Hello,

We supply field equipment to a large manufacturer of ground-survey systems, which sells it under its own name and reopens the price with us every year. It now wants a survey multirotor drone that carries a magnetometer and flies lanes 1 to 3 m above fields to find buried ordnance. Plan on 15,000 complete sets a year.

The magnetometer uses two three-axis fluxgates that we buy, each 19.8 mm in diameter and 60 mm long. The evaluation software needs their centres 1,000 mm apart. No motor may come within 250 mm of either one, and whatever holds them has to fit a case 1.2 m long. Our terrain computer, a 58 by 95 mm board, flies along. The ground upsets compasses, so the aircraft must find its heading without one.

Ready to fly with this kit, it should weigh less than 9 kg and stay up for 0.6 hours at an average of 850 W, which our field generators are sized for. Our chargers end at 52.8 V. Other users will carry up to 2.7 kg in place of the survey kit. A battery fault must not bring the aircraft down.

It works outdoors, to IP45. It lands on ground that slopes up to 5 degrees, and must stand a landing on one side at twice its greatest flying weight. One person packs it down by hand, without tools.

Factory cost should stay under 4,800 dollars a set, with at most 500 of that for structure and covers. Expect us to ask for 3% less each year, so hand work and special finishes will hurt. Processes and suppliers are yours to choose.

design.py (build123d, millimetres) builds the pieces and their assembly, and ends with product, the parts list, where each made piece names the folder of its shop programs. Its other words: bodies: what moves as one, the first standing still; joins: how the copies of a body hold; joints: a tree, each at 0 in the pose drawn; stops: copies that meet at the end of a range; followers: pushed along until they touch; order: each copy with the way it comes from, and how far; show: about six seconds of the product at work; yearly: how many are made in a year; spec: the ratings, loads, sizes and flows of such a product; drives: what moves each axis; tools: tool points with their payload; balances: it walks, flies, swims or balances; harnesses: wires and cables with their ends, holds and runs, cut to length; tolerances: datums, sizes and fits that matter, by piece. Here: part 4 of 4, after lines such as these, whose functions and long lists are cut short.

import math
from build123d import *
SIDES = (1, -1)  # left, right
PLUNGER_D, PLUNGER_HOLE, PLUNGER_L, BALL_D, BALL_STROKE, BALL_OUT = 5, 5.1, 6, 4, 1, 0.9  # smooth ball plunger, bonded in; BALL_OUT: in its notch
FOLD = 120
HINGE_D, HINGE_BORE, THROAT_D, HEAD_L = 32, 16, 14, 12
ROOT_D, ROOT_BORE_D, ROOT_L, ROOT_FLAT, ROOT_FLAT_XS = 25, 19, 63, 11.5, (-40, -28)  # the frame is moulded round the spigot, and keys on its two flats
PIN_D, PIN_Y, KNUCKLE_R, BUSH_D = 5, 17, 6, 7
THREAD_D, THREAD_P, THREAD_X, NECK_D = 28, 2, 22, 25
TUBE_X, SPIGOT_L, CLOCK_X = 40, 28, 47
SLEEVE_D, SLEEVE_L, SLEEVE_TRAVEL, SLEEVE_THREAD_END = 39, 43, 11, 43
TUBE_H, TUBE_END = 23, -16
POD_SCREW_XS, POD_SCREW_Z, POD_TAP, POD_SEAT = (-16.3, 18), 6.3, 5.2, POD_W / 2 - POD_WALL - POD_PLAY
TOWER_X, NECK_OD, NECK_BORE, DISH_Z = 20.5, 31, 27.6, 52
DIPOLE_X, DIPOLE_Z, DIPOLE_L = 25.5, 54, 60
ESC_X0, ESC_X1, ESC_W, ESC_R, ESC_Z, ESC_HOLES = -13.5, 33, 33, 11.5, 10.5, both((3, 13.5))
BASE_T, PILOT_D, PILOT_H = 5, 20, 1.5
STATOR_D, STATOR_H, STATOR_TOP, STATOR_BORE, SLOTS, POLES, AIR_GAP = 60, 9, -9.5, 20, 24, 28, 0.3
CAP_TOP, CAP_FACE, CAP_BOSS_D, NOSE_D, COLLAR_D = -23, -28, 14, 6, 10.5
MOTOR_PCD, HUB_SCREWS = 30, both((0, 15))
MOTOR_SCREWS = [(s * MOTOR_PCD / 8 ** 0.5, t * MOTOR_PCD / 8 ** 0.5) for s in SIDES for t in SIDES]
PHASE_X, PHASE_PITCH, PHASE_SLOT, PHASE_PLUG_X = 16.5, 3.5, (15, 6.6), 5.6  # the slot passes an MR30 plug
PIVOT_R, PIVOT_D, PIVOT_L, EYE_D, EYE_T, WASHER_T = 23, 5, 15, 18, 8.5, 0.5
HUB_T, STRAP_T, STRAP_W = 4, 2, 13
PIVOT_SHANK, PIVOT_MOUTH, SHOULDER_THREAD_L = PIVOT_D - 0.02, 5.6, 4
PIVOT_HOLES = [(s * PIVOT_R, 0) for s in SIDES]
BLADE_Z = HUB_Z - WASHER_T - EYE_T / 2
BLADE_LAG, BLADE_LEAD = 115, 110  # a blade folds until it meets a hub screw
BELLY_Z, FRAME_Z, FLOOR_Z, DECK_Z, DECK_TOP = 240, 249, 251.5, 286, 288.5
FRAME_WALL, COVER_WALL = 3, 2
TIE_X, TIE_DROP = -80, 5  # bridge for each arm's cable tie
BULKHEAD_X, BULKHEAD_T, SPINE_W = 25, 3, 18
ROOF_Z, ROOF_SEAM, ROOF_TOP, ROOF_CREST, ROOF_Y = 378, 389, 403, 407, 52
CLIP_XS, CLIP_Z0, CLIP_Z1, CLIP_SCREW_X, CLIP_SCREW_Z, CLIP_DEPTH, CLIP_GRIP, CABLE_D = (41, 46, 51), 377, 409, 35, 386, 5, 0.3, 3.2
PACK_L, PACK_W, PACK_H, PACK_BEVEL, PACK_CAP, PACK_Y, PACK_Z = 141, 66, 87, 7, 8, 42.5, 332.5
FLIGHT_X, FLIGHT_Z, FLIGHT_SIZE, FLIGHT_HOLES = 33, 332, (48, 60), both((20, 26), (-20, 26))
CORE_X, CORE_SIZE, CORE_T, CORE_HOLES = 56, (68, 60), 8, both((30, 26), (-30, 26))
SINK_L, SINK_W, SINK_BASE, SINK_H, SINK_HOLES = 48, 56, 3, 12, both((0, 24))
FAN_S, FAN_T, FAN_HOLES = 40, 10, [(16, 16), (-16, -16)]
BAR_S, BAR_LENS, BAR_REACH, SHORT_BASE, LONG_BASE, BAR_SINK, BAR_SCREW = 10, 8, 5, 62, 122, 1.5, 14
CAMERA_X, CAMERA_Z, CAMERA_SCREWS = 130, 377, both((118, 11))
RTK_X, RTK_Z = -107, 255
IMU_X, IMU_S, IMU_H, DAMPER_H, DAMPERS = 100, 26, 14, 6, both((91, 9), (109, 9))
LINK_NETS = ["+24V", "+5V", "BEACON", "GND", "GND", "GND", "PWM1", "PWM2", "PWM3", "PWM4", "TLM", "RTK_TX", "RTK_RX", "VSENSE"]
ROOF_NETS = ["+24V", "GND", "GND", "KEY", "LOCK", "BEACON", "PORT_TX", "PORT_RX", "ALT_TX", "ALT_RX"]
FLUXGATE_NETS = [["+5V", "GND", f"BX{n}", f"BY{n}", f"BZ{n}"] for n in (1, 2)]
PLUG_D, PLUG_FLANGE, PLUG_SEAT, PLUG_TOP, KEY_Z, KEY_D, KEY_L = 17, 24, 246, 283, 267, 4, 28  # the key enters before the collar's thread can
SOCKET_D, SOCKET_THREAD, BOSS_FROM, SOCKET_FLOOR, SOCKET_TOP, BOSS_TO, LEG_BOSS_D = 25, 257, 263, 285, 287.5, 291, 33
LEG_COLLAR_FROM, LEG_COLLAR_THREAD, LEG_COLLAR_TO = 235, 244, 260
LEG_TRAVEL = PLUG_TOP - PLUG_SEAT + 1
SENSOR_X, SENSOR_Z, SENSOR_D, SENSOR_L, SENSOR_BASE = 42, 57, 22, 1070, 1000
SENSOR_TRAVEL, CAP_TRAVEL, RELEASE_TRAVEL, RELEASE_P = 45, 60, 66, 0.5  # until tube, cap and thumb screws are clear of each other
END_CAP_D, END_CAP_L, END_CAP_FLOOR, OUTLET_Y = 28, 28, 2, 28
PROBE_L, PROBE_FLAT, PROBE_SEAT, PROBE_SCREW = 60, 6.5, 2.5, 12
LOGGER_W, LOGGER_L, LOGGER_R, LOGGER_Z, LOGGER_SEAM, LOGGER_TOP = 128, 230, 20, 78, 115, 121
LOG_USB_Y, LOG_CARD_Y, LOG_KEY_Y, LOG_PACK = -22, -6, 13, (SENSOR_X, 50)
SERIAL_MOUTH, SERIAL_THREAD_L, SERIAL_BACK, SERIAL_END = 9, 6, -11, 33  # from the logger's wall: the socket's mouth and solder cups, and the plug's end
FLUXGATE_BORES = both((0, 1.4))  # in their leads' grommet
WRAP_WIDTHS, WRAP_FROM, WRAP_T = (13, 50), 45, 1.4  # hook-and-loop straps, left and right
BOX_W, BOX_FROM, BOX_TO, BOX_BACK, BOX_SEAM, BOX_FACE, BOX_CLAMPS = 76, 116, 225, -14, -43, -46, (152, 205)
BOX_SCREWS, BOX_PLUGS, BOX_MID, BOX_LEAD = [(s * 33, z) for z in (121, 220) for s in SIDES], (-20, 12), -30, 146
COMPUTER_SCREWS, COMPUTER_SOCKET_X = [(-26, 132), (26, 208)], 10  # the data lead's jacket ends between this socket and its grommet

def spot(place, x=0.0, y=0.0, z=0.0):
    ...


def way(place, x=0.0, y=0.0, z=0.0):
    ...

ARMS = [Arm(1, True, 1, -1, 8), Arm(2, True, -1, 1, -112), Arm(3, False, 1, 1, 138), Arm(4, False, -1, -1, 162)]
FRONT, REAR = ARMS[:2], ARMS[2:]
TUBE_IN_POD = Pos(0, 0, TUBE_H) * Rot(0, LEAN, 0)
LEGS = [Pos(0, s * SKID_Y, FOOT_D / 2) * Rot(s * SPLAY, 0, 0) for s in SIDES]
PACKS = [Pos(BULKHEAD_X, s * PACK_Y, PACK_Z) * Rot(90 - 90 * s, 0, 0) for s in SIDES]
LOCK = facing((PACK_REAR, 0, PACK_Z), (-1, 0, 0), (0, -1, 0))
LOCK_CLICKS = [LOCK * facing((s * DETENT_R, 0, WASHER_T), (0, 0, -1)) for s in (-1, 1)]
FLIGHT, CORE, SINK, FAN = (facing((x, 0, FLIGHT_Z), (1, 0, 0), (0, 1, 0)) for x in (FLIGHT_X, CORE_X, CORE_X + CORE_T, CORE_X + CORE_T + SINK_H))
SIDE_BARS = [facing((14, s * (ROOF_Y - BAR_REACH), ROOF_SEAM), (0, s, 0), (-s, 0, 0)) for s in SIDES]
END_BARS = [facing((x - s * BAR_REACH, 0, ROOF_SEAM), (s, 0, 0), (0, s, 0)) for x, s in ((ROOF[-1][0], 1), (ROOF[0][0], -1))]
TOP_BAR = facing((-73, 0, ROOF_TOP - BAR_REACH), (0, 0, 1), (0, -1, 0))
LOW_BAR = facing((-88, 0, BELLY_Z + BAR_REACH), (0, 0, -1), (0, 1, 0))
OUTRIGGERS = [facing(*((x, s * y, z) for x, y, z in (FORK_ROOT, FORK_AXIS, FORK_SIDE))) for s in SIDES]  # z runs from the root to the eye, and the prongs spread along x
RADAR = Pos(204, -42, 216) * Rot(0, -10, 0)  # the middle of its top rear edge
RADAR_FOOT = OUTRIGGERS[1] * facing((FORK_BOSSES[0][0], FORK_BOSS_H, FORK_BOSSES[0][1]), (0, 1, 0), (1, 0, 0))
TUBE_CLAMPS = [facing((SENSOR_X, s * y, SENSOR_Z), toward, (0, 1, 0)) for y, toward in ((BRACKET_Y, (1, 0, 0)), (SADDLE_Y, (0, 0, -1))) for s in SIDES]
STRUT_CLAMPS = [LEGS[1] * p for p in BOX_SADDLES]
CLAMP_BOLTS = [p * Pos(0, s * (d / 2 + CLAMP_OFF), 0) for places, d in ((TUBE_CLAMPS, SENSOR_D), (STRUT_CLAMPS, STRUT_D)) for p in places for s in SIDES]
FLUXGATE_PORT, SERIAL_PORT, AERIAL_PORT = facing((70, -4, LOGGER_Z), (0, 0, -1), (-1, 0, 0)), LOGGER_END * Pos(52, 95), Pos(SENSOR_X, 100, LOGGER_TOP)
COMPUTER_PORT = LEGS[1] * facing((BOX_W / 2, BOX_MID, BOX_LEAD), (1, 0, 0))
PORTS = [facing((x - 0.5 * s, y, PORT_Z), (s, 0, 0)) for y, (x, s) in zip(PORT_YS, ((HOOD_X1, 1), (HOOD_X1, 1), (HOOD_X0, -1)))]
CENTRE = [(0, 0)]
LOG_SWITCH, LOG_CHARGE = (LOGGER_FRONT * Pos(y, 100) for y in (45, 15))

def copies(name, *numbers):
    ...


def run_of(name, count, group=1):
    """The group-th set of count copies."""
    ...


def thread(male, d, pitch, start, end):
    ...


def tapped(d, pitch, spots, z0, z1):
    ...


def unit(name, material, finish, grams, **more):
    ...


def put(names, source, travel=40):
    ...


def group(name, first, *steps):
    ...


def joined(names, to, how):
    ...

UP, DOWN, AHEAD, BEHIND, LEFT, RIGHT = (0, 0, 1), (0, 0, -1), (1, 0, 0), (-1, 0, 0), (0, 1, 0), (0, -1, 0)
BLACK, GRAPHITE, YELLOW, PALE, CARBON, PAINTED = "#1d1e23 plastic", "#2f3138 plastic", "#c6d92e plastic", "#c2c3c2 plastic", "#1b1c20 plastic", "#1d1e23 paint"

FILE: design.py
ALLOY, ANODISED = "aluminium 6061-T6", "black anodised"

MADE = {
    **{n: ("PA6-GF30", BLACK) for n in ("Centre frame", "Battery bay", "Gimbal bracket", "Outrigger", "Battery lock", "Skid tee", "Leg collar", "Left bracket", "Right bracket",
                                        "Tube cap", "Strut cap")},
    **{n: ("PA6-GF30", "#2c2d33 plastic") for n in ("Blade CCW", "Blade CW")},
    **{n: ("PC-ABS", BLACK) for n in ("Belly cover", "Port hood", "Cable clip", "Front pod cover", "Rear pod cover", "Sensor cap", "Logger case", "Logger lid")},  # UV-stabilised
    **{n: ("PC-ABS", GRAPHITE) for n in ("Roof tray", "Roof lid")}, "Pack case": ("PC-ABS V0", GRAPHITE), "Pack cap": ("PC-ABS V0", BLACK),
    **{n: ("ASA", YELLOW) for n in ("Nose cover", "Radome")}, "Computer case": ("ASA", "#6d7072 plastic"), "Computer lid": ("ASA", PALE),
    **{n: ("FR4", "green plastic") for n in ("Speed controller", "Power board", "Flight controller", "Roof board", "Logger board")},
    **{n: (ALLOY, ANODISED) for n in ("Hinge root", "Hinge end", "Lock sleeve", "Motor base", "Rotor cap", "Propeller hub", "Hub strap", "Leg socket", "Leg plug")},
    **{n: ("rubber EPDM", "black rubber") for n in ("Skid cap", "Logger bung")}, **{n: ("foam", "black foam") for n in ("Deck gasket", "Hood gasket", "Logger gasket")},  # closed-cell
    "Motor mount": ("aluminium A380", PAINTED), "Heat sink": ("aluminium 6063-T6", ANODISED), "Rotor ring": ("mild steel S235", PAINTED),
    "Motor shaft": ("stainless steel 420", "stainless steel"), "Lamp lens": ("acrylic", "clear"),
}

THREADS = {
    "Hinge end": [thread(True, THREAD_D, THREAD_P, (TUBE_X, 0, 0), (THREAD_X, 0, 0))],
    "Lock sleeve": [thread(False, THREAD_D, THREAD_P, (THREAD_X, 0, 0), (SLEEVE_THREAD_END, 0, 0))],
    "Leg socket": [thread(True, THREAD_D, THREAD_P, (0, 0, PLUG_SEAT), (0, 0, SOCKET_THREAD))],
    "Leg collar": [thread(False, THREAD_D, THREAD_P, (0, 0, LEG_COLLAR_TO), (0, 0, LEG_COLLAR_THREAD))],
    "Motor mount": tapped(2, 0.4, ESC_HOLES, ESC_Z, ESC_Z - POD_TAP) + [thread(False, 2, 0.4, (x, s * POD_SEAT, POD_SCREW_Z), (x, s * (POD_SEAT - POD_TAP), POD_SCREW_Z))
                                                                        for x in POD_SCREW_XS for s in SIDES],
    "Motor base": tapped(3, 0.5, MOTOR_SCREWS, 0, -BASE_T),
    "Rotor cap": tapped(3, 0.5, HUB_SCREWS, CAP_FACE, CAP_TOP),
    "Heat sink": tapped(3, 0.5, FAN_HOLES, SINK_H, 0),
}
STANDARD = {
    "TAPPING 2.2x6.5": ("Hood screw", "Power board screw", "Flight board screw", "Roof board screw", "Receiver screw", "Camera screw", "Logger board screw", "Computer screw", "Case screw"),
    "TAPPING 2.2x9.5": ("Nose screw", "Clip screw"), "TAPPING 2.2x13": ("Bar screw",), "TAPPING 2.9x19": ("Bracket screw",),
    "TAPPING 2.9x9.5": ("Altimeter screw", "Belly screw", "Socket screw", "Processor screw"),
    "ISO7380 M3x8": ("Roof screw", "Lid screw", "Sink screw", "Motor screw"), "ISO7045 M2x6": ("Pod screw", "Controller screw"), "ISO7380 M3x16": ("Fan screw",),
    "ISO10642 M3x8": ("Deck screw",), "ISO4762 M3x8": ("Hub screw",), "ISO2338 4x28": ("Leg pin",), "ISO2338 3x4": ("Arm dowel", "Strut dowel"),
    "DIN6799 6": ("Shaft clip",),
}
MOTOR_KIT, FAN_UNIT = "frameless outrunner motor 6009, 24 slots, 28 poles, 130 KV, 52.8 V, 11 A continuous, 19 A peak", "axial fan 40 x 40 x 10 with brushless motor, 5 V 0.9 W, 11 m3/h"
PIECES = {
    **{n: {"folder": n.lower().replace(" ", "_"), "material": m, "finish": f, **({"threads": THREADS[n]} if n in THREADS else {})} for n, (m, f) in MADE.items()},
    **{n: {"bought": size, "material": "stainless steel 304", "finish": "stainless steel"} for size, names in STANDARD.items() for n in names},
    **{n: {"bought": "INSERT M3x5"} for n in ("Deck insert", "Roof insert", "Lid insert", "Clamp insert", "Logger insert")},
    **{n: {"bought": size, "material": "titanium grade 2", "finish": "titanium"}  # non-magnetic
       for n, size in (("Clamp screw", "ISO7045 M3x12"), ("Logger screw", "ISO7045 M3x10"), ("Probe screw", "TAPPING 2.2x9.5"))},
    "Lock insert": {"bought": "INSERT M4x6"}, "Lock magnet": {"bought": "MAGNET 3x2"}, "Socket nut": {"bought": "ISO4035 M8x1", "material": "brass", "finish": "nickel"},
    **{n: unit(f"low-head shoulder screw 5 x {length}, M4 x 4, hardened stainless, with locking patch{fit}", "stainless steel 420", "blackened steel", grams,
               threads=[thread(True, 4, 0.7, (0, 0, 0), (0, 0, -SHOULDER_THREAD_L))])
       for n, length, fit, grams in (("Lock screw", 8, "", 2.8), ("Pivot screw", PIVOT_L, ", shoulder ground f7", 4.2))},
    "Pivot nut": {"bought": "ISO4032 M4", "material": "stainless steel 304", "finish": "blackened steel"},
    "Hinge pin": unit("coiled spring pin ISO 8748 5 x 24, heavy duty, free diameter 5.25", "stainless steel 420", "stainless steel", 2.7),
    "Hinge bush": unit("bronze bush 5 x 7 x 12", "phosphor bronze", "bronze", 2), "Blade bush": unit("PTFE-lined bronze bush 5 x 7 x 8", "phosphor bronze", "bronze", 1.2),
    **{n: unit("smooth ball plunger 5 x 6, ball 4, stroke 1, 4 to 9 N", "stainless steel 420", "stainless steel", grams) for n, grams in (("Plunger body", 0.4), ("Plunger ball", 0.26))},
    "Mount rivet": unit("blind rivet 3.2 x 8, dome, stainless, grip 3.5 to 5", "stainless steel 304", "blackened steel", 0.5, set=True),  # set wet, in sealant
    "Thermal pad": unit("self-adhesive insulating thermal pad 13 x 14 x 1, 3 W/mK", "acrylic rubber", "grey rubber", 0.4),
    "Bearing outer ring": {"bought": "BEARING 688"}, "Bearing inner ring": {"bought": "BEARING 688"},
    **{n: unit("light wave spring washer 5.3 x 10, free height 1.1, 40 N/mm", "stainless spring steel 301", "stainless steel", 0.1) for n in ("Lock washer", "Wave washer")},
    "Blade washer": unit("PTFE washer 5.2 x 16 x 0.5", "PTFE", "black plastic", 0.2),
    "Preload washer": unit("wave washer 8.1 x 10.5 x 0.12 for bearing preload, three waves, free height 0.8, 22 N/mm", "stainless spring steel 301", "stainless steel", 0.1),
    "Stator": unit(MOTOR_KIT, "copper on silicon steel", "copper", 95), "Rotor magnets": unit(MOTOR_KIT, "neodymium", "nickel", 27),
    "Thumb screw": unit("knurled thumb screw M3 x 12, head 18", "aluminium", "#b3202c paint", 4, threads=[thread(True, 3, 0.5, (0, 0, 0), (0, 0, -12))]),
    "Release screw": unit("knurled thumb screw M3 x 10, head 9, with locking patch", "brass", PAINTED, 4, threads=[thread(True, 3, 0.5, (0, 0, 0), (0, 0, -10))]),
    **{n: unit(f"back-to-back hook-and-loop strap {width} x 100", "fabric", "#c6d92e fabric", width / 20) for n, width in zip(("Narrow strap", "Wide strap"), WRAP_WIDTHS)},
    "Front arm tube": unit("carbon fibre tube 25 x 23 x 258, drilled to drawing", "carbon fibre", YELLOW, 30),
    "Rear arm tube": unit("carbon fibre tube 25 x 23 x 215, drilled to drawing", "carbon fibre", YELLOW, 25),
    "Strut": unit("carbon fibre tube 20 x 18 x 228, drilled to drawing", "carbon fibre", CARBON, 21), "Skid": unit("carbon fibre tube 16 x 14 x 320", "carbon fibre", CARBON, 23),
    "Sensor tube": unit("carbon fibre tube 22 x 20 x 1070, drilled to drawing", "carbon fibre", CARBON, 109),
    "Cell stack": unit("lithium polymer smart battery 12S, 44.8 V, 5935 mAh, 40 A, with protection board for parallel use, wake input, data line, fuse, thermistor, charge gauge "
                       "and keyed blade plug", "lithium polymer cells", "aluminium", 1245),
    "Pack socket": unit("blade battery socket, 60 V 40 A, floating contacts, with leads", "PBT-GF30", "black plastic", 12),
    "Lock switch": unit("Hall switch, 5 V, potted, with leads", "epoxy", "black plastic", 0.2),
    "Processor": unit("vision and radio processor module, 24 V 12 W", "aluminium", "aluminium", 60, threads=tapped(3, 0.5, SINK_HOLES, CORE_T, 2)),
    "Fan frame": unit(FAN_UNIT, "PBT-GF30", "black plastic", 10), "Fan rotor": unit(FAN_UNIT, "PBT-GF30", "dark grey plastic", 7),
    "RTK receiver": unit("two-aerial RTK receiver module, 5 V 1 W", "FR4 with shield", "tin", 14),
    "Inertial module": unit("dual inertial measurement module in a weighted case, 5 V 0.5 W", "aluminium", "aluminium", 38),
    "Damper": unit("polyurethane gel damper 7 x 6, Shore 00 30, 0.3 N/mm", "polyurethane rubber", "blue rubber", 0.2),  # 28 Hz, under the rotors' 47
    "Air filter": unit("water-repellent open-cell filter foam 39 x 39 x 10", "foam", "dark grey foam", 0.5),
    "Side vision bar": unit("stereo camera module with infrared ranger, 122 base, USB 5 V 1 W", "magnesium", "#0c0d12 plastic", 24),
    "Vision bar": unit("stereo camera module with infrared ranger, 62 base, USB 5 V 1 W", "magnesium", "#0c0d12 plastic", 16),
    "Pilot camera": unit("wide-angle camera module, USB 5 V 1 W", "PC", "#0c0d12 plastic", 6),
    "Radio aerial": unit("printed dipole aerial 2.4 and 5.8 GHz with coax lead", "FR4", "green plastic", 3),
    "RTK aerial": unit("helical multiband GNSS aerial with coax lead", "polyimide", "copper", 18),
    "Logger aerial": unit("GNSS patch aerial 28 x 28 with coax lead", "ABS", "black plastic", 14),
    "Radar altimeter": unit("flat radar altimeter, 24 GHz, serial, 5 V 0.5 W, with stalk and lead", "ASA", "#3a3b42 plastic", 28),
    "Beacon lens": unit("domed light pipe 16", "PC", "clear", 2), "Status lens": unit("smoked light pipe 3 x 11", "PC", "#17181c plastic", 0.1),
    "Power key": unit("rubber key cap 14 with long stem", "rubber EPDM", "black rubber", 0.6), "Record key": unit("rubber key cap 14 with short stem", "rubber EPDM", "black rubber", 0.5),
    "Fluxgate": unit("three-axis fluxgate sensor, 75 uT, 5 V 0.3 W, outputs 0.5 to 4.5 V, with reference flat and lead", "epoxy", "grey plastic", 32),
    "Logger battery": unit("lithium-ion battery 3S, 11.1 V, 1950 mAh, with protection board and thermistor", "lithium-ion cells", "blue plastic", 134),
    "Logger switch": unit("sealed rocker switch, KCD11 size, 15 x 10, 3 A, IP65", "PA6", "black plastic", 2),
    "Charge socket": unit("sealed panel DC socket 5.5 x 2.1, M8 x 1, 3 A", "brass", "black plastic", 3, threads=[thread(True, 8, 1, (0, 0, 0), (0, 0, -8))]),
    "Battery pad": unit("self-adhesive foam pad 50 x 40 x 22", "foam", "dark grey foam", 2),
    "Terrain computer": unit("single-board computer with sealed sockets, 24 V 3 W", "FR4", "green plastic", 70),
    "Cable plug": unit("push-pull plug 9.5, 4 pins", "brass", "#9fa2a3 plastic", 9),
    "Serial socket": unit("M8 panel socket, male, 3 pins, M8 x 1 for its nut, solder cups, IP67", "brass", "black plastic", 3,
                          threads=[thread(True, 8, 1, (0, 0, 0), (0, 0, -8)), thread(True, 8, 1, (0, 0, SERIAL_MOUTH), (0, 0, 2))]),
    "Serial plug": unit("moulded M8 cable plug, female, 3 pins, IP67", "PBT-GF30", "black plastic", 4,
                        threads=[thread(False, 8, 1, (0, 0, SERIAL_MOUTH - SERIAL_THREAD_L), (0, 0, SERIAL_MOUTH))]),
    **{n: unit(f"rubber grommet for an 8 hole in 2 wall, {bore}", "rubber EPDM", "black rubber", 0.4)
       for n, bore in (("Grommet", "bore 3"), ("Pod grommet", "bore 4.4"), ("Fluxgate grommet", "two bores 1.8"), ("Aerial grommet", "slit, bore 1"))},
    "Hood grommet": unit("rubber grommet for a 6 hole in 2 wall, bore 3", "rubber EPDM", "black rubber", 0.25),
}

# A rotor lifts 18 N at 2,800 rpm with 0.56 N m (hover), 22 N with 0.67 N m (9 kg), and 44 N at 4,300 rpm with 1.33 N m; the motor gives 0.073 N m an amp.
PROPELLER_SPEED = 25800
BODIES, JOINS, JOINTS, STOPS, DRIVES, FOLLOWERS = {"frame": []}, [], [], [], [], []
ARM_STEPS, POD_STEPS, PROPELLER_STEPS, LEG_STEPS, PACK_STEPS = [], [], [], [], []
UNLOCKED = 360 * SLEEVE_TRAVEL / THREAD_P


def stowed(arm):
    """Sleeve run back, and both blades trailing outward along the arm."""
    x = (arm.pod.inverse() * arm.rotor * Pos(1, 0, 0)).position
    across = round((-math.degrees(math.atan2(x.Y, x.X))) % 180 - 90)
    out = -90 if math.sin(math.atan2(x.Y, x.X) + math.radians(across)) > 0 else 90
    return {f"{arm.name} sleeve": UNLOCKED, f"{arm.name} rotor": across, f"{arm.name} blade 1": out, f"{arm.name} blade 2": -out}


def detent(name, n, on, place, notched):
    """A plunger's ball, which its spring keeps against the notched piece."""
    BODIES[name] = [f"Plunger ball-{n}"]
    JOINTS.append({"name": name, "type": "slide", "on": on, "moves": name, "at": spot(place), "axis": way(place, z=1), "range": [-BALL_OUT, round(BALL_STROKE - BALL_OUT, 2)]})
    FOLLOWERS.append({"joint": name, "between": [f"Plunger ball-{n}", notched], "toward": 1})


def pod_cover(arm):
    return f"{'Front' if arm.front else 'Rear'} pod cover-{2 - arm.n % 2}"


def pod_aerial(arm):
    return f"{'Radio' if arm.front else 'RTK'} aerial-{2 - arm.n % 2}"


for a in ARMS:
    n, pair = a.n, 2 - a.n % 2
    tube = f"{'Front' if a.front else 'Rear'} arm tube-{pair}"
    blades = run_of("Blade CCW" if a.spin > 0 else "Blade CW", 2, 1 if a.front else 2)
    outers, inners, washers = run_of("Bearing outer ring", 2, n), run_of("Bearing inner ring", 2, n), run_of("Blade washer", 4, n)
    bushes, rivets = run_of("Blade bush", 2, n), run_of("Mount rivet", 2, n)
    up, down, out, aside = way(a.pod, z=1), way(a.pod, z=-1), way(a.axis, x=1), way(a.hinge, y=1)
    BODIES[f"{a.name} arm"] = [
        *(f"{p}-{n}" for p in ("Hinge end", "Hinge bush", "Plunger body", "Arm dowel", "Motor mount", "Pod grommet", "Thermal pad", "Lamp lens", "Speed controller", "Motor base", "Stator")),
        tube, pod_cover(a), pod_aerial(a), *rivets, *run_of("Pod screw", 4, n), *run_of("Controller screw", 2, n), *run_of("Motor screw", 4, n), *outers,
        *([] if a.front else [f"Radome-{pair}"])]
    BODIES[f"{a.name} sleeve"] = [f"Lock sleeve-{n}"]
    BODIES[f"{a.name} rotor"] = [
        *(f"{p}-{n}" for p in ("Motor shaft", "Preload washer", "Shaft clip", "Rotor cap", "Rotor ring", "Rotor magnets", "Propeller hub", "Hub strap")), *inners, *washers,
        *run_of("Hub screw", 2, n), *run_of("Wave washer", 2, n), *run_of("Pivot screw", 2, n), *run_of("Pivot nut", 2, n)]
    first = {**stowed(ARMS[n + 1]), f"{ARMS[n + 1].name} fold": FOLD} if a.front else {}  # the rear arm folds first
    JOINTS += [
        {"name": f"{a.name} fold", "type": "hinge", "on": "frame", "moves": f"{a.name} arm", "at": spot(a.hinge, y=PIN_Y), "axis": way(a.hinge, z=1), "range": [0, FOLD],
         "after": {**first, **stowed(a)}, "holds_by": [f"Hinge pin-{n}", f"Hinge bush-{n}"]},
        # The range frees the tongue; turned further, the sleeve leaves its thread and stays captive on the tube
        {"name": f"{a.name} sleeve", "type": "screw", "on": f"{a.name} arm", "moves": f"{a.name} sleeve", "at": spot(a.axis), "axis": out, "pitch": THREAD_P, "range": [0, UNLOCKED]},
        {"name": f"{a.name} rotor", "type": "hinge", "on": f"{a.name} arm", "moves": f"{a.name} rotor", "at": spot(a.pod), "axis": up}]
    STOPS += [{"joint": f"{a.name} fold", "at": at, "between": [f"Hinge end-{n}", f"Hinge root-{n}"]} for at in (0, FOLD)]
    detent(f"{a.name} click", n, f"{a.name} arm", a.click, f"Lock sleeve-{n}")
    for k, (copy, pivot) in enumerate(zip(blades, a.pivots)):
        name = f"{a.name} blade {k + 1}"
        BODIES[name] = [copy, bushes[k]]
        JOINS.append([bushes[k], copy, "press"])
        JOINTS.append({"name": name, "type": "hinge", "on": f"{a.name} rotor", "moves": name, "at": spot(pivot, z=BLADE_Z), "axis": up,
                       "range": sorted([a.spin * BLADE_LEAD, -a.spin * BLADE_LAG]), "holds_by": [washers[2 * k + 1], copy]})
    DRIVES.append({"joint": f"{a.name} rotor", "by": [f"Stator-{n}", f"Rotor magnets-{n}"], "rated": 0.8, "peak": 1.35, "speed": PROPELLER_SPEED, "brake": False})
    JOINS += [["Centre frame-1", f"Hinge root-{n}", "overmould"], [f"Hinge pin-{n}", f"Hinge root-{n}", "press"], [f"Hinge bush-{n}", f"Hinge end-{n}", "press"],
              *joined([tube, f"Arm dowel-{n}", f"Plunger body-{n}"], f"Hinge end-{n}", "glue"), *joined([tube, f"Thermal pad-{n}"], f"Motor mount-{n}", "glue"),
              *joined(rivets, tube, "stake"), [f"Pod grommet-{n}", f"Motor mount-{n}", "snap"],
              [f"Stator-{n}", f"Motor base-{n}", "glue"], [f"Motor shaft-{n}", f"Rotor cap-{n}", "press"],
              *joined([f"Rotor cap-{n}", f"Rotor magnets-{n}"], f"Rotor ring-{n}", "glue"), *joined(outers, f"Motor base-{n}", "press"),
              *joined(inners, f"Motor shaft-{n}", "press"),  # a push fit between collar and clip, in which the preload can shift the upper ring
              *joined([f"Lamp lens-{n}", pod_aerial(a), *([] if a.front else [f"Radome-{pair}"])], pod_cover(a), "glue")]
    ARM_STEPS += [
        group(f"bell {n}", f"Rotor cap-{n}", put(f"Motor shaft-{n}", up), put([outers[1], inners[1]], up), put(f"Rotor ring-{n}", up), put(f"Rotor magnets-{n}", up)),
        group(f"motor {n}", f"Motor base-{n}", put(f"Stator-{n}", down), put(f"@bell {n}", down), put([outers[0], inners[0]], up),
              put(f"Preload washer-{n}", up), put(f"Shaft clip-{n}", way(a.rotor, x=-1))),
        group(f"arm {n}", f"Hinge end-{n}", put(f"Hinge bush-{n}", way(a.hinge, z=1)), put([f"Plunger body-{n}", f"Plunger ball-{n}"], aside), put(tube, out),
              put(f"Arm dowel-{n}", aside), put(f"Lock sleeve-{n}", out, 310), put(f"Motor mount-{n}", out), *(put(c, way(a.pod, y=s)) for c, s in zip(rivets, SIDES)),
              put(f"Pod grommet-{n}", out, 15), put(f"@motor {n}", down), put(run_of("Motor screw", 4, n), up, 50), put(f"Thermal pad-{n}", up, 50),
              {"put": [f"Speed controller-{n}"], "path": [way(a.pod, z=3), way(a.pod, x=3), way(a.pod, z=50)]}, put(run_of("Controller screw", 2, n), up, 50)),
        put(f"@arm {n}", out), put(f"Hinge pin-{n}", way(a.hinge, z=1 if (a.side > 0) == a.front else -1), 35)]
    POD_STEPS += [group(f"cover {n}", pod_cover(a), put(pod_aerial(a), down, 120) if a.front else put(pod_aerial(a), up), *([] if a.front else [put(f"Radome-{pair}", up, 50)]),
                        {"put": [f"Lamp lens-{n}"], "path": [way(a.pod, x=-6), way(a.pod, z=-50)]}),
                  put(f"@cover {n}", up, 50), *(put(c, way(a.pod, y=s)) for c, s in zip(run_of("Pod screw", 4, n), 2 * SIDES))]
    PROPELLER_STEPS += [
        group(f"propeller {n}", f"Propeller hub-{n}", put(run_of("Pivot nut", 2, n), up), put(washers[::2], down),
              *(s for blade, bush in zip(blades, bushes) for s in (group(f"bushed {blade}", blade, put(bush, up)), put(f"@bushed {blade}", down))),
              put(washers[1::2], down), put(run_of("Wave washer", 2, n), down), put(f"Hub strap-{n}", down), put(run_of("Pivot screw", 2, n), down)),
        put(f"@propeller {n}", down, 25), put(run_of("Hub screw", 2, n), down, 25)]

# The serial plug is unscrewed, and two thumb screws free each bracket's cap. The magnetometer is then taken off forward, and the legs can come out.
UNCLAMPED = {}
for n, side in enumerate(("left", "right"), 1):
    undone = {f"{side} release screw {k}": 360 * RELEASE_TRAVEL / RELEASE_P for k in (1, 2)}
    for name, copy, bolt in zip(undone, run_of("Release screw", 2, n), CLAMP_BOLTS[2 * n - 2:]):
        BODIES[name] = [copy]
        JOINTS.append({"name": name, "type": "screw", "on": f"{side} leg", "moves": name, "at": spot(bolt), "axis": list(AHEAD), "pitch": RELEASE_P,
                       "range": [0, undone[name]], "comes_out": True})
    name = f"{side} bracket cap"
    BODIES[name] = [f"Tube cap-{n}"]
    JOINTS.append({"name": name, "type": "slide", "on": f"{side} leg", "moves": name, "at": spot(TUBE_CLAMPS[n - 1]), "axis": list(AHEAD), "range": [0, CAP_TRAVEL],
                   "comes_out": True, "after": undone})
    STOPS.append({"joint": name, "at": 0, "between": [f"Tube cap-{n}", "Sensor tube-1"]})
    UNCLAMPED.update({**undone, name: CAP_TRAVEL})

for n, (leg, side) in enumerate(zip(LEGS, ("left", "right")), 1):
    up, down, feet = way(leg, z=1), way(leg, z=-1), run_of("Skid cap", 2, n)
    bracket, wrap = f"{side.title()} bracket-1", ("Narrow strap-1", "Wide strap-1")[n - 1]
    JOINS += [["Centre frame-1", f"Leg socket-{n}", "overmould"], ["Centre frame-1", f"Leg pin-{n}", "overmould"], [f"Leg pin-{n}", f"Leg socket-{n}", "press"],
              [f"Leg plug-{n}", f"Strut-{n}", "glue"], [wrap, bracket, "tie"], [wrap, f"Strut-{n}", "tie"],
              *joined([f"Strut-{n}", f"Skid-{n}"], f"Skid tee-{n}", "glue"), *joined(feet, f"Skid-{n}", "press"),
              *joined([f"Pack cap-{n}", f"Cell stack-{n}"], f"Pack case-{n}", "glue"), [f"Pack cap-{n}", f"Cell stack-{n}", "glue"],
              [f"Strut dowel-{n}", f"Leg plug-{n}", "glue"], [f"Fluxgate-{n}", f"Sensor cap-{n}", "glue"], [f"Plunger body-{4 + n}", "Battery lock-1", "glue"]]
    LEG_STEPS += [group(f"leg {n}", f"Skid tee-{n}", put(f"Skid-{n}", AHEAD, 200), put(feet[0], AHEAD), put(feet[1], BEHIND), put(f"Strut-{n}", up), put(f"Leg collar-{n}", up),
                        put(f"Leg plug-{n}", up, 50), put(f"Strut dowel-{n}", AHEAD)), put(f"@leg {n}", down)]
    PACK_STEPS += [group(f"pack {n}", f"Pack case-{n}", put(f"Cell stack-{n}", BEHIND, 160), put(f"Pack cap-{n}", BEHIND)), put(f"@pack {n}", BEHIND, 170)]
    BODIES[f"{side} pack"] = [f"Pack case-{n}", f"Pack cap-{n}", f"Cell stack-{n}"]
    BODIES[f"{side} leg"] = [*(f"{p}-{n}" for p in ("Leg plug", "Strut", "Strut dowel", "Skid tee", "Skid")), *feet, bracket, wrap, *run_of("Clamp insert", 2, n)]
    BODIES[f"{side} leg collar"] = [f"Leg collar-{n}"]
    # As the collar is unscrewed the leg sinks on its lip, and the two pull out of the socket together.
    JOINTS += [{"name": f"{side} leg collar", "type": "screw", "on": "frame", "moves": f"{side} leg collar", "at": spot(leg, z=PLUG_SEAT), "axis": down, "pitch": THREAD_P,
                "range": [0, 360 * LEG_TRAVEL / THREAD_P], "comes_out": True, "lifted": True, "after": {**UNCLAMPED, "magnetometer": SENSOR_TRAVEL}},
               {"name": f"{side} leg", "type": "slide", "on": "frame", "moves": f"{side} leg", "at": spot(leg, z=PLUG_SEAT), "axis": down, "range": [0, LEG_TRAVEL],
                "comes_out": True, "lifted": True}]
    FOLLOWERS.append({"joint": f"{side} leg", "between": [f"Leg plug-{n}", f"Leg collar-{n}"], "toward": 1})
    STOPS.append({"joint": f"{side} leg", "at": 0, "between": [f"Leg plug-{n}", f"Leg socket-{n}"]})
    # The battery lock's bar keeps both packs home.
    JOINTS.append({"name": f"{side} pack", "type": "slide", "on": "frame", "moves": f"{side} pack", "at": spot(PACKS[n - 1]), "axis": list(BEHIND), "range": [0, 160],
                   "comes_out": True, "after": {"battery lock": 90}})
    STOPS.append({"joint": f"{side} pack", "at": 0, "between": [f"Pack case-{n}", "Battery bay-1"]})

BODIES["right leg"] += ["Computer case-1", "Computer lid-1", "Terrain computer-1", "Grommet-1", *run_of("Case screw", 4), *run_of("Clamp insert", 4, 3), *run_of("Clamp screw", 2, 3),
                        *(c for p in ("Computer screw", "Status lens", "Cable plug", "Strut cap", "Thumb screw") for c in run_of(p, 2))]
BODIES["magnetometer"] = [
    *(f"{p}-1" for p in ("Sensor tube", "Charge socket", "Serial socket", "Serial plug", "Battery pad", "Record key", "Fluxgate grommet", "Aerial grommet")),
    *run_of("Tube cap", 2, 2), *run_of("Clamp insert", 4, 2), *(f"Logger {p}-1" for p in ("case", "lid", "gasket", "bung", "board", "battery", "switch", "aerial")),
    *(c for p, count in (("Clamp screw", 4), ("Fluxgate", 2), ("Sensor cap", 2), ("Probe screw", 2), ("Logger insert", 6), ("Logger screw", 6),
                         ("Logger board screw", 4), ("Socket nut", 2)) for c in run_of(p, count))]
JOINTS.append({"name": "magnetometer", "type": "slide", "on": "right leg", "moves": "magnetometer", "at": spot(TUBE_CLAMPS[1]), "axis": list(AHEAD),
               "range": [0, SENSOR_TRAVEL], "comes_out": True, "after": UNCLAMPED, "holds_by": ["Tube cap-2", "Sensor tube-1"]})
STOPS.append({"joint": "magnetometer", "at": 0, "between": ["Sensor tube-1", "Right bracket-1"]})
BODIES.update({"battery lock": ["Battery lock-1", "Lock magnet-1", *copies("Plunger body", 5, 6)], "fan": ["Fan rotor-1"]})
JOINTS += [{"name": "battery lock", "type": "hinge", "on": "frame", "moves": "battery lock", "at": spot(LOCK), "axis": list(BEHIND), "range": [0, 90],
            "holds_by": ["Lock washer-1", "Battery lock-1"]},
           {"name": "fan", "type": "hinge", "on": "frame", "moves": "fan", "at": spot(FAN), "axis": list(AHEAD)}]
STOPS += [{"joint": "battery lock", "at": at, "between": ["Battery lock-1", "Battery bay-1"]} for at in (0, 90)]
for n, (side, place) in enumerate(zip(("left", "right"), LOCK_CLICKS), 1):
    detent(f"{side} pack click", 4 + n, "battery lock", place, f"Pack cap-{n}")
DRIVES.append({"joint": "fan", "by": ["Fan frame-1", "Fan rotor-1"], "rated": 0.0005, "peak": 0.001, "speed": 36000, "brake": False})

CLAMP_OWNERS = ["Left bracket-1", "Right bracket-1", "Logger case-1", "Logger case-1", "Computer case-1", "Computer case-1"]
JOINS += [
    *joined(run_of("Deck insert", 12), "Centre frame-1", "press"), *joined([*run_of("Roof insert", 4), "Lock insert-1"], "Battery bay-1", "press"),
    *joined(run_of("Lid insert", 4), "Roof tray-1", "press"), *joined(run_of("Logger insert", 6), "Logger lid-1", "press"),
    *(j for k, owner in enumerate(CLAMP_OWNERS, 1) for j in joined(run_of("Clamp insert", 2, k), owner, "press")),
    *joined(run_of("Tube cap", 2, 2), "Sensor tube-1", "clamp"), *joined(run_of("Strut cap", 2), "Strut-2", "clamp"), *joined(run_of("Outrigger", 2), "Gimbal bracket-1", "glue"),
    *joined(run_of("Damper", 4), "Centre frame-1", "glue"), *joined(run_of("Damper", 4), "Inertial module-1", "glue"),
    *joined(["Beacon lens-1", "Power key-1"], "Roof lid-1", "glue"), ["Lock magnet-1", "Battery lock-1", "glue"], ["Lock switch-1", "Battery bay-1", "glue"],
    ["Record key-1", "Logger case-1", "glue"], ["Logger aerial-1", "Logger lid-1", "glue"], ["Battery pad-1", "Logger lid-1", "glue"],
    ["Beacon lens-2", "Belly cover-1", "glue"], *joined(run_of("Status lens", 2), "Computer lid-1", "glue"), ["Air filter-1", "Nose cover-1", "press"],
    *joined(run_of("Hood grommet", 3), "Port hood-1", "snap"),
    *joined(["Fluxgate grommet-1", "Logger switch-1", "Logger bung-1"], "Logger case-1", "snap"), ["Aerial grommet-1", "Logger lid-1", "snap"], ["Grommet-1", "Computer case-1", "snap"],
    *joined(run_of("Cable plug", 2), "Terrain computer-1", "press")]


def clamp_inserts(*numbers):
    return [put(run_of("Clamp insert", 2, k), way((TUBE_CLAMPS + STRUT_CLAMPS)[k - 1], z=1), 12) for k in numbers]


def clamp_closed(k):
    source = way((TUBE_CLAMPS + STRUT_CLAMPS)[k - 1], z=1)
    by_hand = [{"put": [copy], "path": [[16 * v for v in source], [120 * s, 0, 0]]} for copy, s in zip(run_of("Thumb screw", 2), SIDES)]
    screws = run_of("Release screw", 2, k) if k < 3 else run_of("Clamp screw", 2, k - 2)
    return [put(f"Tube cap-{k}" if k < 5 else f"Strut cap-{k - 4}", source, 14), *([put(screws, source, 16)] if k < len(CLAMP_OWNERS) else by_hand)]


ORDER = [
    {"put": run_of("Hinge root", 4) + run_of("Leg socket", 2)}, put(run_of("Leg pin", 2), AHEAD, 28), put("Centre frame-1", UP), put(run_of("Deck insert", 12), UP),
    put("Vision bar-4", DOWN), put(copies("Bar screw", 11, 12), DOWN), put("Belly cover-1", DOWN), put(run_of("Belly screw", 4), DOWN),
    put("Beacon lens-2", DOWN), group("gimbal bracket", "Gimbal bracket-1", *(put(f"Outrigger-{n}", way(p, z=1)) for n, p in enumerate(OUTRIGGERS, 1))),
    put("@gimbal bracket", DOWN), put(run_of("Bracket screw", 4), DOWN),
    put("Power board-1", UP), put(run_of("Power board screw", 4), UP), put("RTK receiver-1", UP), put(run_of("Receiver screw", 2), UP),
    put(run_of("Damper", 4), UP), put("Inertial module-1", UP), *ARM_STEPS, *POD_STEPS,
    put("Deck gasket-1", UP), put("Battery bay-1", UP), put(run_of("Deck screw", 12), UP, 20), put(run_of("Roof insert", 4), UP), put("Lock insert-1", BEHIND), put("Lock switch-1", UP, 50),
    put(run_of("Pack socket", 2), AHEAD), put(run_of("Socket screw", 4), AHEAD), put("Flight controller-1", AHEAD), put(run_of("Flight board screw", 4), AHEAD),
    put("Processor-1", AHEAD), put(run_of("Processor screw", 4), AHEAD), put("Heat sink-1", AHEAD), put(run_of("Sink screw", 2), AHEAD),
    put(["Fan frame-1", "Fan rotor-1"], AHEAD), put(run_of("Fan screw", 2), AHEAD),
    group("nose", "Nose cover-1", put("Air filter-1", BEHIND, 80)), {"put": ["@nose"], "path": [[12, 0, 0], [0, 0, 2.5], [100, 0, 0]]},
    put(copies("Nose screw", 1, 2), LEFT, 20), put(copies("Nose screw", 3, 4), RIGHT, 20),
    put("Roof tray-1", UP), put(run_of("Roof screw", 4), UP), put(run_of("Lid insert", 4), UP),
    {"put": ["Pilot camera-1"], "path": [[-6, 0, 0], [0, 0, 30]]}, put(run_of("Camera screw", 2), UP),
    put(run_of("Side vision bar", 2) + run_of("Vision bar", 3), UP), put(run_of("Bar screw", 10), UP), put("Roof board-1", UP), put(run_of("Roof board screw", 4), UP),
    put("Roof lid-1", UP), put(run_of("Lid screw", 4), UP), put(["Beacon lens-1", "Power key-1"], UP), *LEG_STEPS,
    group("left bracket", "Left bracket-1", *clamp_inserts(1)), put("@left bracket", AHEAD), {"put": ["Narrow strap-1"], "in_place": "wound"},
    group("right bracket", "Right bracket-1", *clamp_inserts(2)), put("@right bracket", AHEAD), {"put": ["Wide strap-1"], "in_place": "wound"},
    group("sensor", "Sensor tube-1", *(s for n, end in ((1, LEFT), (2, RIGHT)) for s in (
        group(f"probe {n}", f"Fluxgate-{n}", put(f"Sensor cap-{n}", end)), put(f"@probe {n}", end, 80), put(f"Probe screw-{n}", DOWN)))),
    put("@sensor", AHEAD, 150), *clamp_closed(1), *clamp_closed(2),
    group("logger", "Logger case-1", *clamp_inserts(3, 4), put("Fluxgate grommet-1", DOWN), put("Charge socket-1", AHEAD), put("Socket nut-1", BEHIND, 14),
          put("Serial socket-1", way(SERIAL_PORT, z=1)), put("Socket nut-2", way(SERIAL_PORT, z=-1), 14),
          {"put": ["Logger board-1"], "path": [[0, 0, 2], [-3, 0, 0], [0, 0, 40]]}, put(run_of("Logger board screw", 4), UP),
          put(["Record key-1", "Logger switch-1", "Logger bung-1"], AHEAD), put("Logger battery-1", UP)),
    {"put": ["@logger"], "path": [[0, 0, 12], [150, 0, 0]]}, *clamp_closed(3), *clamp_closed(4),
    group("logger lid", "Logger lid-1", put(run_of("Logger insert", 6), DOWN), put("Logger gasket-1", DOWN), put("Aerial grommet-1", UP), put("Logger aerial-1", UP),
          put("Battery pad-1", DOWN)),
    {"put": ["@logger lid"], "path": [[0, 0, 20], [150, 0, 0]]}, put(run_of("Logger screw", 6), DOWN),
    group("computer", "Computer case-1", *clamp_inserts(5, 6), put("Grommet-1", AHEAD), put("Terrain computer-1", way(LEGS[1], y=-1)), put(run_of("Computer screw", 2), way(LEGS[1], y=-1))),
    put("@computer", way(LEGS[1], y=-1), 15), *clamp_closed(5), *clamp_closed(6), put("Serial plug-1", way(SERIAL_PORT, z=1), 12),
    put("Computer lid-1", way(LEGS[1], y=-1), 10), put(run_of("Case screw", 4) + run_of("Status lens", 2), way(LEGS[1], y=-1), 12),
    put(run_of("Cable plug", 2), way(LEGS[1], z=1), 11), put("Radar altimeter-1", way(RADAR_FOOT, z=1)), put("Altimeter screw-1", way(RADAR_FOOT, z=1)),
    put("Hood gasket-1", UP), group("hood", "Port hood-1", *(put(f"Hood grommet-{k}", way(p, z=1)) for k, p in enumerate(PORTS, 1))), put("@hood", UP),
    put(run_of("Hood screw", 2), UP), put("Cable clip-1", RIGHT), put("Clip screw-1", RIGHT), *PROPELLER_STEPS, *PACK_STEPS,
    put("Lock washer-1", BEHIND), group("lock", "Battery lock-1", put("Lock magnet-1", AHEAD), *(put([f"Plunger body-{n}", f"Plunger ball-{n}"], AHEAD) for n in (5, 6))),
    put("@lock", BEHIND), put("Lock screw-1", BEHIND)]


# ---- Wiring
# 52.8 V: two packs, 40 A each at most, through the power board and a 20 A fuse each to four speed controllers (4.5 A each in hover, 16 A peak) and their motors.
# Either pack alone carries the hover. Each reports to the flight controller over its data lead, and blocks current from the other until their voltages match.
# 24 V, 1 A: power board, through a 1 A fuse each to the processor and the roof board, whose port feeds the terrain computer behind a 0.3 A resettable fuse.
# 5 V, 0.7 A: power board, for flight controller and inertial module (1 A fuse), lower beacon, and RTK receiver and lower vision bar (a current limiter each).
# 5 V, 1 A: the roof board's own, for its hub and beacon and, behind a resettable fuse each, four vision bars, lock switch and altimeter.
# The processor feeds the fan, the pilot camera and the front vision bar.
# The power key wakes both packs, or shuts them off, over their wake leads; in flight the flight controller bars this, and the pilot stops the motors by radio.
# 11.1 V, 0.2 A: the logger's own battery, through its fuse and switch, for its board and both fluxgates. A 12.6 V 0.8 A charger fills it through the charge socket.
COAX, HEAVY, LIGHT, FINE = 1.13, "AWG18 silicone", "AWG28 silicone", "AWG28 PTFE"
HARNESSES = []


def header(board, ref, **more):
    return {"board": board, "ref": f"J{ref}", "keyed": "label", **more}


def terminal(copy, by, at, out, row=LEFT, **more):
    return {"on": copy, "by": by, "at": list(at), "out": list(out), "row": list(row), **({"keyed": "label"} if by.startswith("JST") else {}), **more}


def stuck(by, copy, at, along):
    return {"by": by, "on": copy, "at": list(at), "along": list(along)}


def colour(net, pin):
    return "black" if net == "GND" else "red" if net[-1] == "V" or "BAT" in net else ("white", "yellow", "green", "blue")[pin % 4]


def pin_to_pin(nets, size, amps, ends="ab", skip=(0, 0)):
    return [[net, f"{ends[0]}.{k + skip[0]}", f"{ends[1]}.{k + skip[1]}", f"{size} {colour(net, k)}", amps if colour(net, k) in ("black", "red") else 0.01]
            for k, net in enumerate(nets, 1)]


def lead(name, after, start, length, points, end, nets, amps, size=FINE, cover="twisted"):
    HARNESSES.append({"name": name, "after": after, "ends": {"a": start, "b": end}, "wires": pin_to_pin(nets, size, amps),
                      "runs": [{"via": ["a", length, *points, "b"], **({"cover": cover} if cover else {})}]})


def jacketed(name, after, start, via, end, nets, amps, size=(0.14, CABLE_D), **holds):
    cores = [[net, str(k), str(k), colour(net, k), amps] for k, net in enumerate(nets, 1)]
    HARNESSES.append({"name": name, "after": after, "ends": {"a": start, "b": end}, "holds": holds, "runs": [["a", *via, "b"]],
                      "cables": [{"kind": f"{len(nets)}x{size[0]} black cable", "d": size[1], "from": "a", "to": "b", "cores": cores}]})


def serial(name, rail=("+5V",)):
    return [*rail, f"{name}_TX", f"{name}_RX", "GND"]


def usb(name, rail="+5V"):
    return [rail, name.format("DM"), name.format("DP"), "GND"]


def gripped(grommet, place, toward=1, **more):
    """toward: 1 where the run leaves its case, -1 where it enters."""
    return {"by": grommet, "at": spot(place, z=-1), "along": way(place, z=toward), **more}


def port(k):
    return gripped(f"Hood grommet-{k + 1}", PORTS[k], after="@hood")


def over_groove(k):
    return [CLIP_XS[k], -ROOF_Y - CABLE_D / 2, CLIP_Z1 + 5]


def groove(k):
    return {"by": "Cable clip-1", "at": [CLIP_XS[k], -ROOF_Y - (CABLE_D - CLIP_GRIP) / 2, CLIP_SCREW_Z], "along": list(DOWN), "after": "Cable clip-1"}


POWER, PILOT, ROOF_HUB, LOGGER, CORE_UNIT = "Power board-1", "Flight controller-1", "Roof board-1", "Logger board-1", "Processor-1"
CORE_MID, CORE_TOP = CORE_X + 5, FLIGHT_Z + CORE_SIZE[1] / 2

for a in ARMS:
    n, s, driver = a.n, a.side, f"Speed controller-{a.n}"
    # Two loose turns in the tube give the length that the fold takes.
    slack = [spot(a.axis * Rot(90 * k, 0, 0), a.length - 30 - k * (a.length - 115) / 8, 0, 8) for k in range(1, 9)]
    if a.front:
        aerial, to_radio = spot(a.pod, DIPOLE_X, 0, DIPOLE_Z), [[54, s * 26, 274], [58, s * 27, 295]]
        radio = terminal(CORE_UNIT, "U.FL", (CORE_MID, s * 25, 316), (0, s, 0), AHEAD, exit=list(DOWN), after="Processor screw-1")
    else:
        aerial, to_radio = spot(a.pod, TOWER_X, 0, DISH_Z + 1), [[-63, s * 22, 271], [-80, s * 8, 270]]
        radio = terminal("RTK receiver-1", "U.FL", (RTK_X + 8, s * 8, RTK_Z + 8), UP, exit=list(AHEAD))
    lengths = (28, 420, 39, 45, 85, 65) if a.front else (28, 380, 34, 35, 82, 66)
    HARNESSES += [
        {"name": f"Motor {n}", "after": f"Controller screw-{2 * n}",
         "ends": {"a": terminal(f"Stator-{n}", "lead", spot(a.pod, PHASE_X, 0, STATOR_TOP + 2), way(a.pod, z=1), way(a.pod, y=1), pitch=PHASE_PITCH),
                  "b": header(driver, 2, out=way(a.pod, z=1))},
         "holds": {"sleeve": {"at": spot(a.pod, PHASE_X, 0, ESC_Z + 2), "along": way(a.pod, z=1)}},  # a sleeve guards the leads in the metal slots
         "runs": [{"via": ["a", 20, "sleeve"], "cover": "shrink"}, ["sleeve", 45, spot(a.pod, PHASE_X, 0, 28), spot(a.pod, (PHASE_X + PHASE_PLUG_X) / 2, 0, 37), "b"]],
         "wires": [[p, f"a.{k}", f"b.{k}", f"{HEAVY} black", 9] for k, p in enumerate("UVW", 1)]},
        {"name": f"Arm {n}", "after": f"Hinge pin-{n}",
         "ends": {"esc": header(driver, 1, out=way(a.pod, z=1)), "supply": header(POWER, 2 + n, fitted_in_place=True), "signal": header(POWER, 6 + n, fitted_in_place=True),
                  "aerial": terminal(pod_aerial(a), "lead", aerial, way(a.pod, z=-1), way(a.pod, y=1)), "radio": radio},
         "holds": {"pod": {"by": f"Pod grommet-{n}", "at": spot(a.pod * TUBE_IN_POD, TUBE_END + 1), "along": way(a.axis, x=-1)},
                   "tie": {"tie": "Centre frame-1", "at": spot(a.axis, TIE_X, 0, 2.9 - TIE_DROP), "along": way(a.axis, x=-1)}},
         "runs": [["esc", lengths[0], spot(a.pod, -4, -7, 23), "pod"], {"via": ["pod", lengths[1], *slack, spot(a.axis, TUBE_X), spot(a.axis, -ROOT_L / 2), "tie"], "cover": "braid"},
                  ["tie", lengths[2], "supply"], ["tie", lengths[3], "signal"],
                  ["aerial", lengths[4], spot(a.pod, 22, 8, 34), spot(a.pod, 10, 13, 29), spot(a.pod, -3, 6, 27), "pod"], ["tie", lengths[5], *to_radio, "radio"]],
         "wires": [[f"VBAT>VBAT{n}", "esc.1", "supply.2", f"{HEAVY} red", 6], ["GND", "esc.2", "supply.1", f"{HEAVY} black", 6], ["TLM", "esc.3", "signal.2", f"{LIGHT} yellow", 0.01],
                   [f"PWM>PWM{n}", "esc.4", "signal.1", f"{LIGHT} white", 0.01], ["GND", "esc.5", "signal.3", f"{LIGHT} black", 0.01]],
         "cables": [{"kind": "coax", "d": COAX, "from": "aerial", "to": "radio"}]}]

for n, s in enumerate(SIDES, 1):
    lead(f"Pack {n}", "Socket screw-4", terminal(f"Pack socket-{n}", "lead", (BULKHEAD_X + 18, s * PACK_Y, PACK_Z - 8), DOWN, pitch=7), 45, [], header(POWER, n),
         ["GND", "VBAT"], 20, "AWG12 silicone", None)
    lead(f"Pack wake {n}", "Flight board screw-4", terminal(f"Pack socket-{n}", "lead", (BULKHEAD_X + 21, s * 35, PACK_Z - 3), AHEAD, UP, pitch=1.5), 28, [[51, s * 27, 328]],
         header(PILOT, 4 + n), ["KEY", f"PACK{n}", "GND"], 0.01)
lead("RTK", "Hinge pin-4", terminal("RTK receiver-1", "JST GH 4", (RTK_X - 3, 0, RTK_Z + 8), UP), 106, [[-101, -5, 274], [-70, -16, 275], [-38, -32, 278]], header(POWER, 11),
     serial("RTK", ["RTK_5V"]), 0.2)
lead("Lower cameras", "Hinge pin-4", terminal("Vision bar-4", "lead", spot(LOW_BAR, z=-BAR_S), UP), 100, [[-84, 3, 272], [-60, 18, 279], [-38, 31, 278]], header(POWER, 12),
     usb("LOW_{}", "LOW_5V"), 0.2)
lead("Link", "Flight board screw-4", header(POWER, 13, after="Hinge pin-4"), 55, [[13, -1, 275], [29, -4, 279]], header(PILOT, 1), LINK_NETS, 0.7, LIGHT, None)
lead("Inertial", "Flight board screw-4", terminal("Inertial module-1", "JST GH 4", (IMU_X + 5, 0, FLOOR_Z + DAMPER_H + IMU_H), UP, after="Hinge pin-4"), 98,
     [[98, 0, 281], [86, 2, 275], [65, 5, 271], [44, 11, 280]], header(PILOT, 2), serial("IMU"), 0.1)
lead("Processor supply", "Fan screw-2", header(POWER, 14, after="Hinge pin-4"), 70, [[25, 31, 277], [48, 18, 283]],
     terminal(CORE_UNIT, "JST GH 4", (CORE_MID, 14, CORE_TOP - CORE_SIZE[1]), DOWN), usb("LOW_{}", "CORE_24V"), 0.5)
lead("Processor data", "Fan screw-2", header(PILOT, 4), 36, [[48, 16, 373]], terminal(CORE_UNIT, "JST GH 3", (CORE_MID, 20, CORE_TOP), UP), serial("CORE", ()), 0.01)
lead("Fan", "Fan screw-2", terminal("Fan frame-1", "lead", spot(FAN, -FAN_S / 2, 10, 3), RIGHT, UP), 37, [[71, -37, 341]], terminal(CORE_UNIT, "JST GH 2", (CORE_MID, -25, 340), RIGHT, UP),
     ["+5V", "GND"], 0.2)

ROOF_FITTED = "Roof board screw-4"
lead("Roof", ROOF_FITTED, header(PILOT, 3, after="Fan screw-2"), 85, [[46, -5, 372], [74, -5, 373], [82, -5, 385], [74, -5, 396]], header(ROOF_HUB, 1), ROOF_NETS, 0.6, FINE, None)
lead("Camera hub", ROOF_FITTED, terminal(CORE_UNIT, "JST SH 3", (CORE_MID, 10, CORE_TOP), UP, after="Fan screw-2"), 60, [[72, 10, 373], [81, 11, 385], [73, 11, 396]], header(ROOF_HUB, 2),
     usb("HUB_{}")[1:], 0.01)
lead("Front cameras", ROOF_FITTED, terminal("Vision bar-1", "JST SH 4", spot(END_BARS[0], z=-BAR_S), BEHIND), 75, [[100, -8, 384], [86, -13, 374], [70, -13, 372]],
     terminal(CORE_UNIT, "JST SH 4", (CORE_MID, -13, CORE_TOP), UP, after="Fan screw-2"), usb("FRONT_{}"), 0.2)
lead("Pilot camera", ROOF_FITTED, terminal("Pilot camera-1", "JST SH 5", (CAMERA_X - 16, 0, CAMERA_Z + 2), BEHIND), 65, [[96, -12, 373], [82, -20, 370], [70, -20, 371]],
     terminal(CORE_UNIT, "JST SH 5", (CORE_MID, -20, CORE_TOP), UP, after="Fan screw-2"), usb("PILOT_{}"), 0.2)
for k, (name, copy, bar, length, points) in enumerate((
        ("Left", "Side vision bar-1", SIDE_BARS[0], 37, [[9, 27, 392], [-2, 20, 398]]), ("Right", "Side vision bar-2", SIDE_BARS[1], 45, [[6, -29, 390], [-12, -24, 398]]),
        ("Rear", "Vision bar-2", END_BARS[1], 80, [[-85, -7, 385], [-62, -7, 385], [-49, -10, 397]]), ("Upper", "Vision bar-3", TOP_BAR, 50, [[-65, 0, 383], [-49, 0, 397]])), 1):
    lead(f"{name} cameras", ROOF_FITTED, terminal(copy, "lead", spot(bar, z=-BAR_S), way(bar, z=-1), way(bar, x=1), pitch=1), length, points, header(ROOF_HUB, 2 + k),
         usb("{}" + str(k), f"BAR{k}_5V"), 0.2)
lead("Lock switch", ROOF_FITTED, terminal("Lock switch-1", "lead", spot(LOCK, 0, 12.5, -4), UP, pitch=1), 115, [[-101, 0, 377], [-90, 6, 385], [-62, 7, 385], [-49, 10, 397]], header(ROOF_HUB, 7),
     ["LOCK_5V", "LOCK", "GND"], 0.01)

for k, (name, nets, amps, over, down) in enumerate((
        ("Port supply", ["PORT_24V", "GND"], 0.15, [26, "hood", 85, [50, -26, 414], [49, -41, 426]], [191, [39, -68, 360], [34, -80, 325], [14, -83, 301], [-13, -90, 287]]),
        ("Port data", serial("PORT", ()), 0.01, [26, "hood", 95, [54, -18, 412], [54, -40, 425]], [184, [44, -68, 360], [40, -77, 325], [24, -87, 292]]))):
    plug_end = terminal("Terrain computer-1", "push-pull 4", spot(LEGS[1], BOX_PLUGS[k], BOX_MID, BOX_TO + 30), way(LEGS[1], z=1), AHEAD, drawn=f"Cable plug-{k + 1}", keyed="keyways")
    jacketed(name, "Cable plug-2", header(ROOF_HUB, 8 + k, fitted_in_place=True), [*over, over_groove(k), "clip", *down], plug_end, nets, amps, clip=groove(k), hood=port(k))
jacketed("Altimeter", "Altimeter screw-1", header(ROOF_HUB, 10, fitted_in_place=True),
         [29, "hood", 150, [-22, -28, 414], [-18, -44, 428], [0, -48, 432], [36, -57, 430], over_groove(2), "clip", 140, [54, -67, 360], [64, -80, 322], "boss", 106, [104, -84, 240], "prong", 53],
         terminal("Radar altimeter-1", "lead", spot(RADAR, 0, -6, -2), way(RADAR, x=-1)), serial("ALT", ["ALT_5V"]), 0.1,
         hood=port(2), clip=groove(2), boss=stuck("tape", "Centre frame-1", spot(ARMS[1].axis, -24, -HINGE_D / 2 - CABLE_D / 2 - 0.1), DOWN),
         prong=stuck("tape", "Outrigger-2", spot(OUTRIGGERS[1], 5.9, 3.6, 30), (1, 0.3, -0.1)))
jacketed("Magnetometer data", "Serial plug-1",
         terminal("Terrain computer-1", "JST GH 3", spot(LEGS[1], COMPUTER_SOCKET_X, BOX_MID, BOX_LEAD + 6), AHEAD, way(LEGS[1], z=1), fitted_in_place=True),
         [25, "case", 125, spot(COMPUTER_PORT, z=17), [79, -155, 150], [84, -159, 128], [69, -166, 105], [56, -162, 96]],
         terminal("Serial socket-1", "M8 3", spot(SERIAL_PORT, z=SERIAL_END), way(SERIAL_PORT, z=1), AHEAD, drawn="Serial plug-1"), serial("MAG", ()), 0.01,
         case=gripped("Grommet-1", COMPUTER_PORT))
lead("Logger serial", "Logger battery-1", terminal("Serial socket-1", "solder", spot(SERIAL_PORT, z=SERIAL_BACK), way(SERIAL_PORT, z=-1), AHEAD, pitch=2), 45,
     [[59, -96, 95], [72, -100, 92]], header(LOGGER, 3), serial("MAG", ()), 0.01)
for n, s, ref in ((1, 1, 2), (2, -1, 7)):
    start, outlet, bore = s * (SENSOR_BASE - PROBE_L) / 2, OUTLET_Y + s * 2.8, FLUXGATE_PORT * Pos(*FLUXGATE_BORES[n - 1])
    # A cord draws the lead to the outlet as its probe goes in.
    jacketed(f"Fluxgate {n}", f"@probe {n}", terminal(f"Fluxgate-{n}", "lead", (SENSOR_X, start, SENSOR_Z), (0, -s, 0), AHEAD),
             [round(abs(start - outlet)) + 8, [SENSOR_X, outlet + s * 14, SENSOR_Z], "outlet", 85 + 2 * s, [52, 14 + s * 2, 32], [68, s * 1.5 - 2, 45],
              "floor", 78 - 4 * s, spot(bore, z=-14), [56, s * 4 - 18, 111]],
             header(LOGGER, ref, after="Clamp screw-4", fitted_in_place=True), FLUXGATE_NETS[n - 1], 0.06, (0.05, 2),
             outlet=stuck("glue", "Sensor tube-1", (SENSOR_X, outlet, SENSOR_Z - SENSOR_D / 2 + 0.5), DOWN), floor=gripped("Fluxgate grommet-1", bore, -1, after="Clamp screw-4"))
lead("Logger battery", "Logger battery-1", terminal("Logger battery-1", "lead", (LOG_PACK[0] - 10, LOG_PACK[1] - 28, 94), RIGHT, AHEAD), 55, [[40, -4, 106]], header(LOGGER, 1),
     ["BAT", "GND"], 0.8, "AWG26 silicone")
lead("Logger switch", "Logger battery-1", terminal("Logger switch-1", "solder", spot(LOG_SWITCH, z=-11), BEHIND, pitch=5), 90, [[80, 38, 104], [68, 0, 105]], header(LOGGER, 8),
     ["BAT_FUSED", "VIN"], 0.2, "AWG26 silicone")
lead("Logger charge", "Logger battery-1", terminal("Charge socket-1", "solder", spot(LOG_CHARGE, z=-13), BEHIND, pitch=3), 45, [[81, 6, 102], [78, -8, 106]], header(LOGGER, 9),
     ["CHARGE_12V", "GND"], 0.8, "AWG26 silicone")
HARNESSES += [
    {"name": "Logger aerial", "after": "Battery pad-1",
     "ends": {"a": terminal("Logger aerial-1", "lead", (SENSOR_X, -58, LOGGER_TOP + 2), LEFT, AHEAD), "b": header(LOGGER, 6, exit=list(LEFT))},
     "holds": {"lid": stuck("tape", "Logger lid-1", (SENSOR_X, 60, LOGGER_TOP + 0.7), LEFT), "under": stuck("tape", "Logger lid-1", (86, 70, LOGGER_TOP - COVER_WALL - 0.7), RIGHT),
               "entry": gripped("Aerial grommet-1", AERIAL_PORT, -1)},
     "runs": [["a", 120, "lid", 52, [SENSOR_X, 92, 131], "entry", 68, [52, 100, 107], [78, 92, 114], "under", 135, [66, 25, 104], [84, -2, 98], [95, -15, 97], "b"]],
     "cables": [{"kind": "coax", "d": COAX, "from": "a", "to": "b"}]}]

FOLDED = {k: v for a in ARMS for k, v in stowed(a).items()}
product = {
    "name": "Survey quadcopter with fluxgate magnetometer",
    "yearly": 15000,
    "pieces": PIECES, "bodies": BODIES, "joins": JOINS, "joints": JOINTS, "stops": STOPS, "followers": FOLLOWERS,
    "drives": DRIVES, "order": ORDER, "harnesses": HARNESSES,
    "tolerances": {n: {"datums": [[PIVOT_R / 2, 0, t], [0, 0, t / 2], [PIVOT_R, 0, t / 2]],
                       "features": [{"at": [x, y, t / 2], "size": "H7", "position": position} for x, y in CENTRE + PIVOT_HOLES]}
                   for n, t, position in (("Propeller hub", HUB_T, 0.03), ("Hub strap", STRAP_T, 0.05))},
    "balances": True,
    "tools": [{"on": "Centre frame-1", "at": [0, 0, FRAME_Z], "payload_kg": 2.7}],
    "show": [{"move": {**{f"{a.name} rotor": a.spin * 1440 + FOLDED[f"{a.name} rotor"] for a in ARMS}, "fan": 1440}, "seconds": 3.5, "steady": True},
             {"move": {k: v for k, v in FOLDED.items() if not k.endswith("rotor")}, "seconds": 1},
             {"move": {f"{a.name} fold": FOLD for a in REAR}, "seconds": 1},
             {"move": {f"{a.name} fold": FOLD for a in FRONT}, "seconds": 1}],
    # Aircraft 3600, packs 2 x 1350, magnetometer 884; computer, brackets and outside cables estimated at 250.
    # IP45: deck, port hood and logger have gaskets, the packs are potted, vents are slits, the frame drains, and the boards are conformally coated.
    "spec": {"grams": 7434, "volts": 52.8, "watts": 850, "ip": 45, "run_hours": 0.6,
             "loads": [{"on": f"Motor mount-{a.n}", "newtons": 44, "way": way(a.pod, z=1), "at": spot(a.pod)} for a in ARMS]},
}
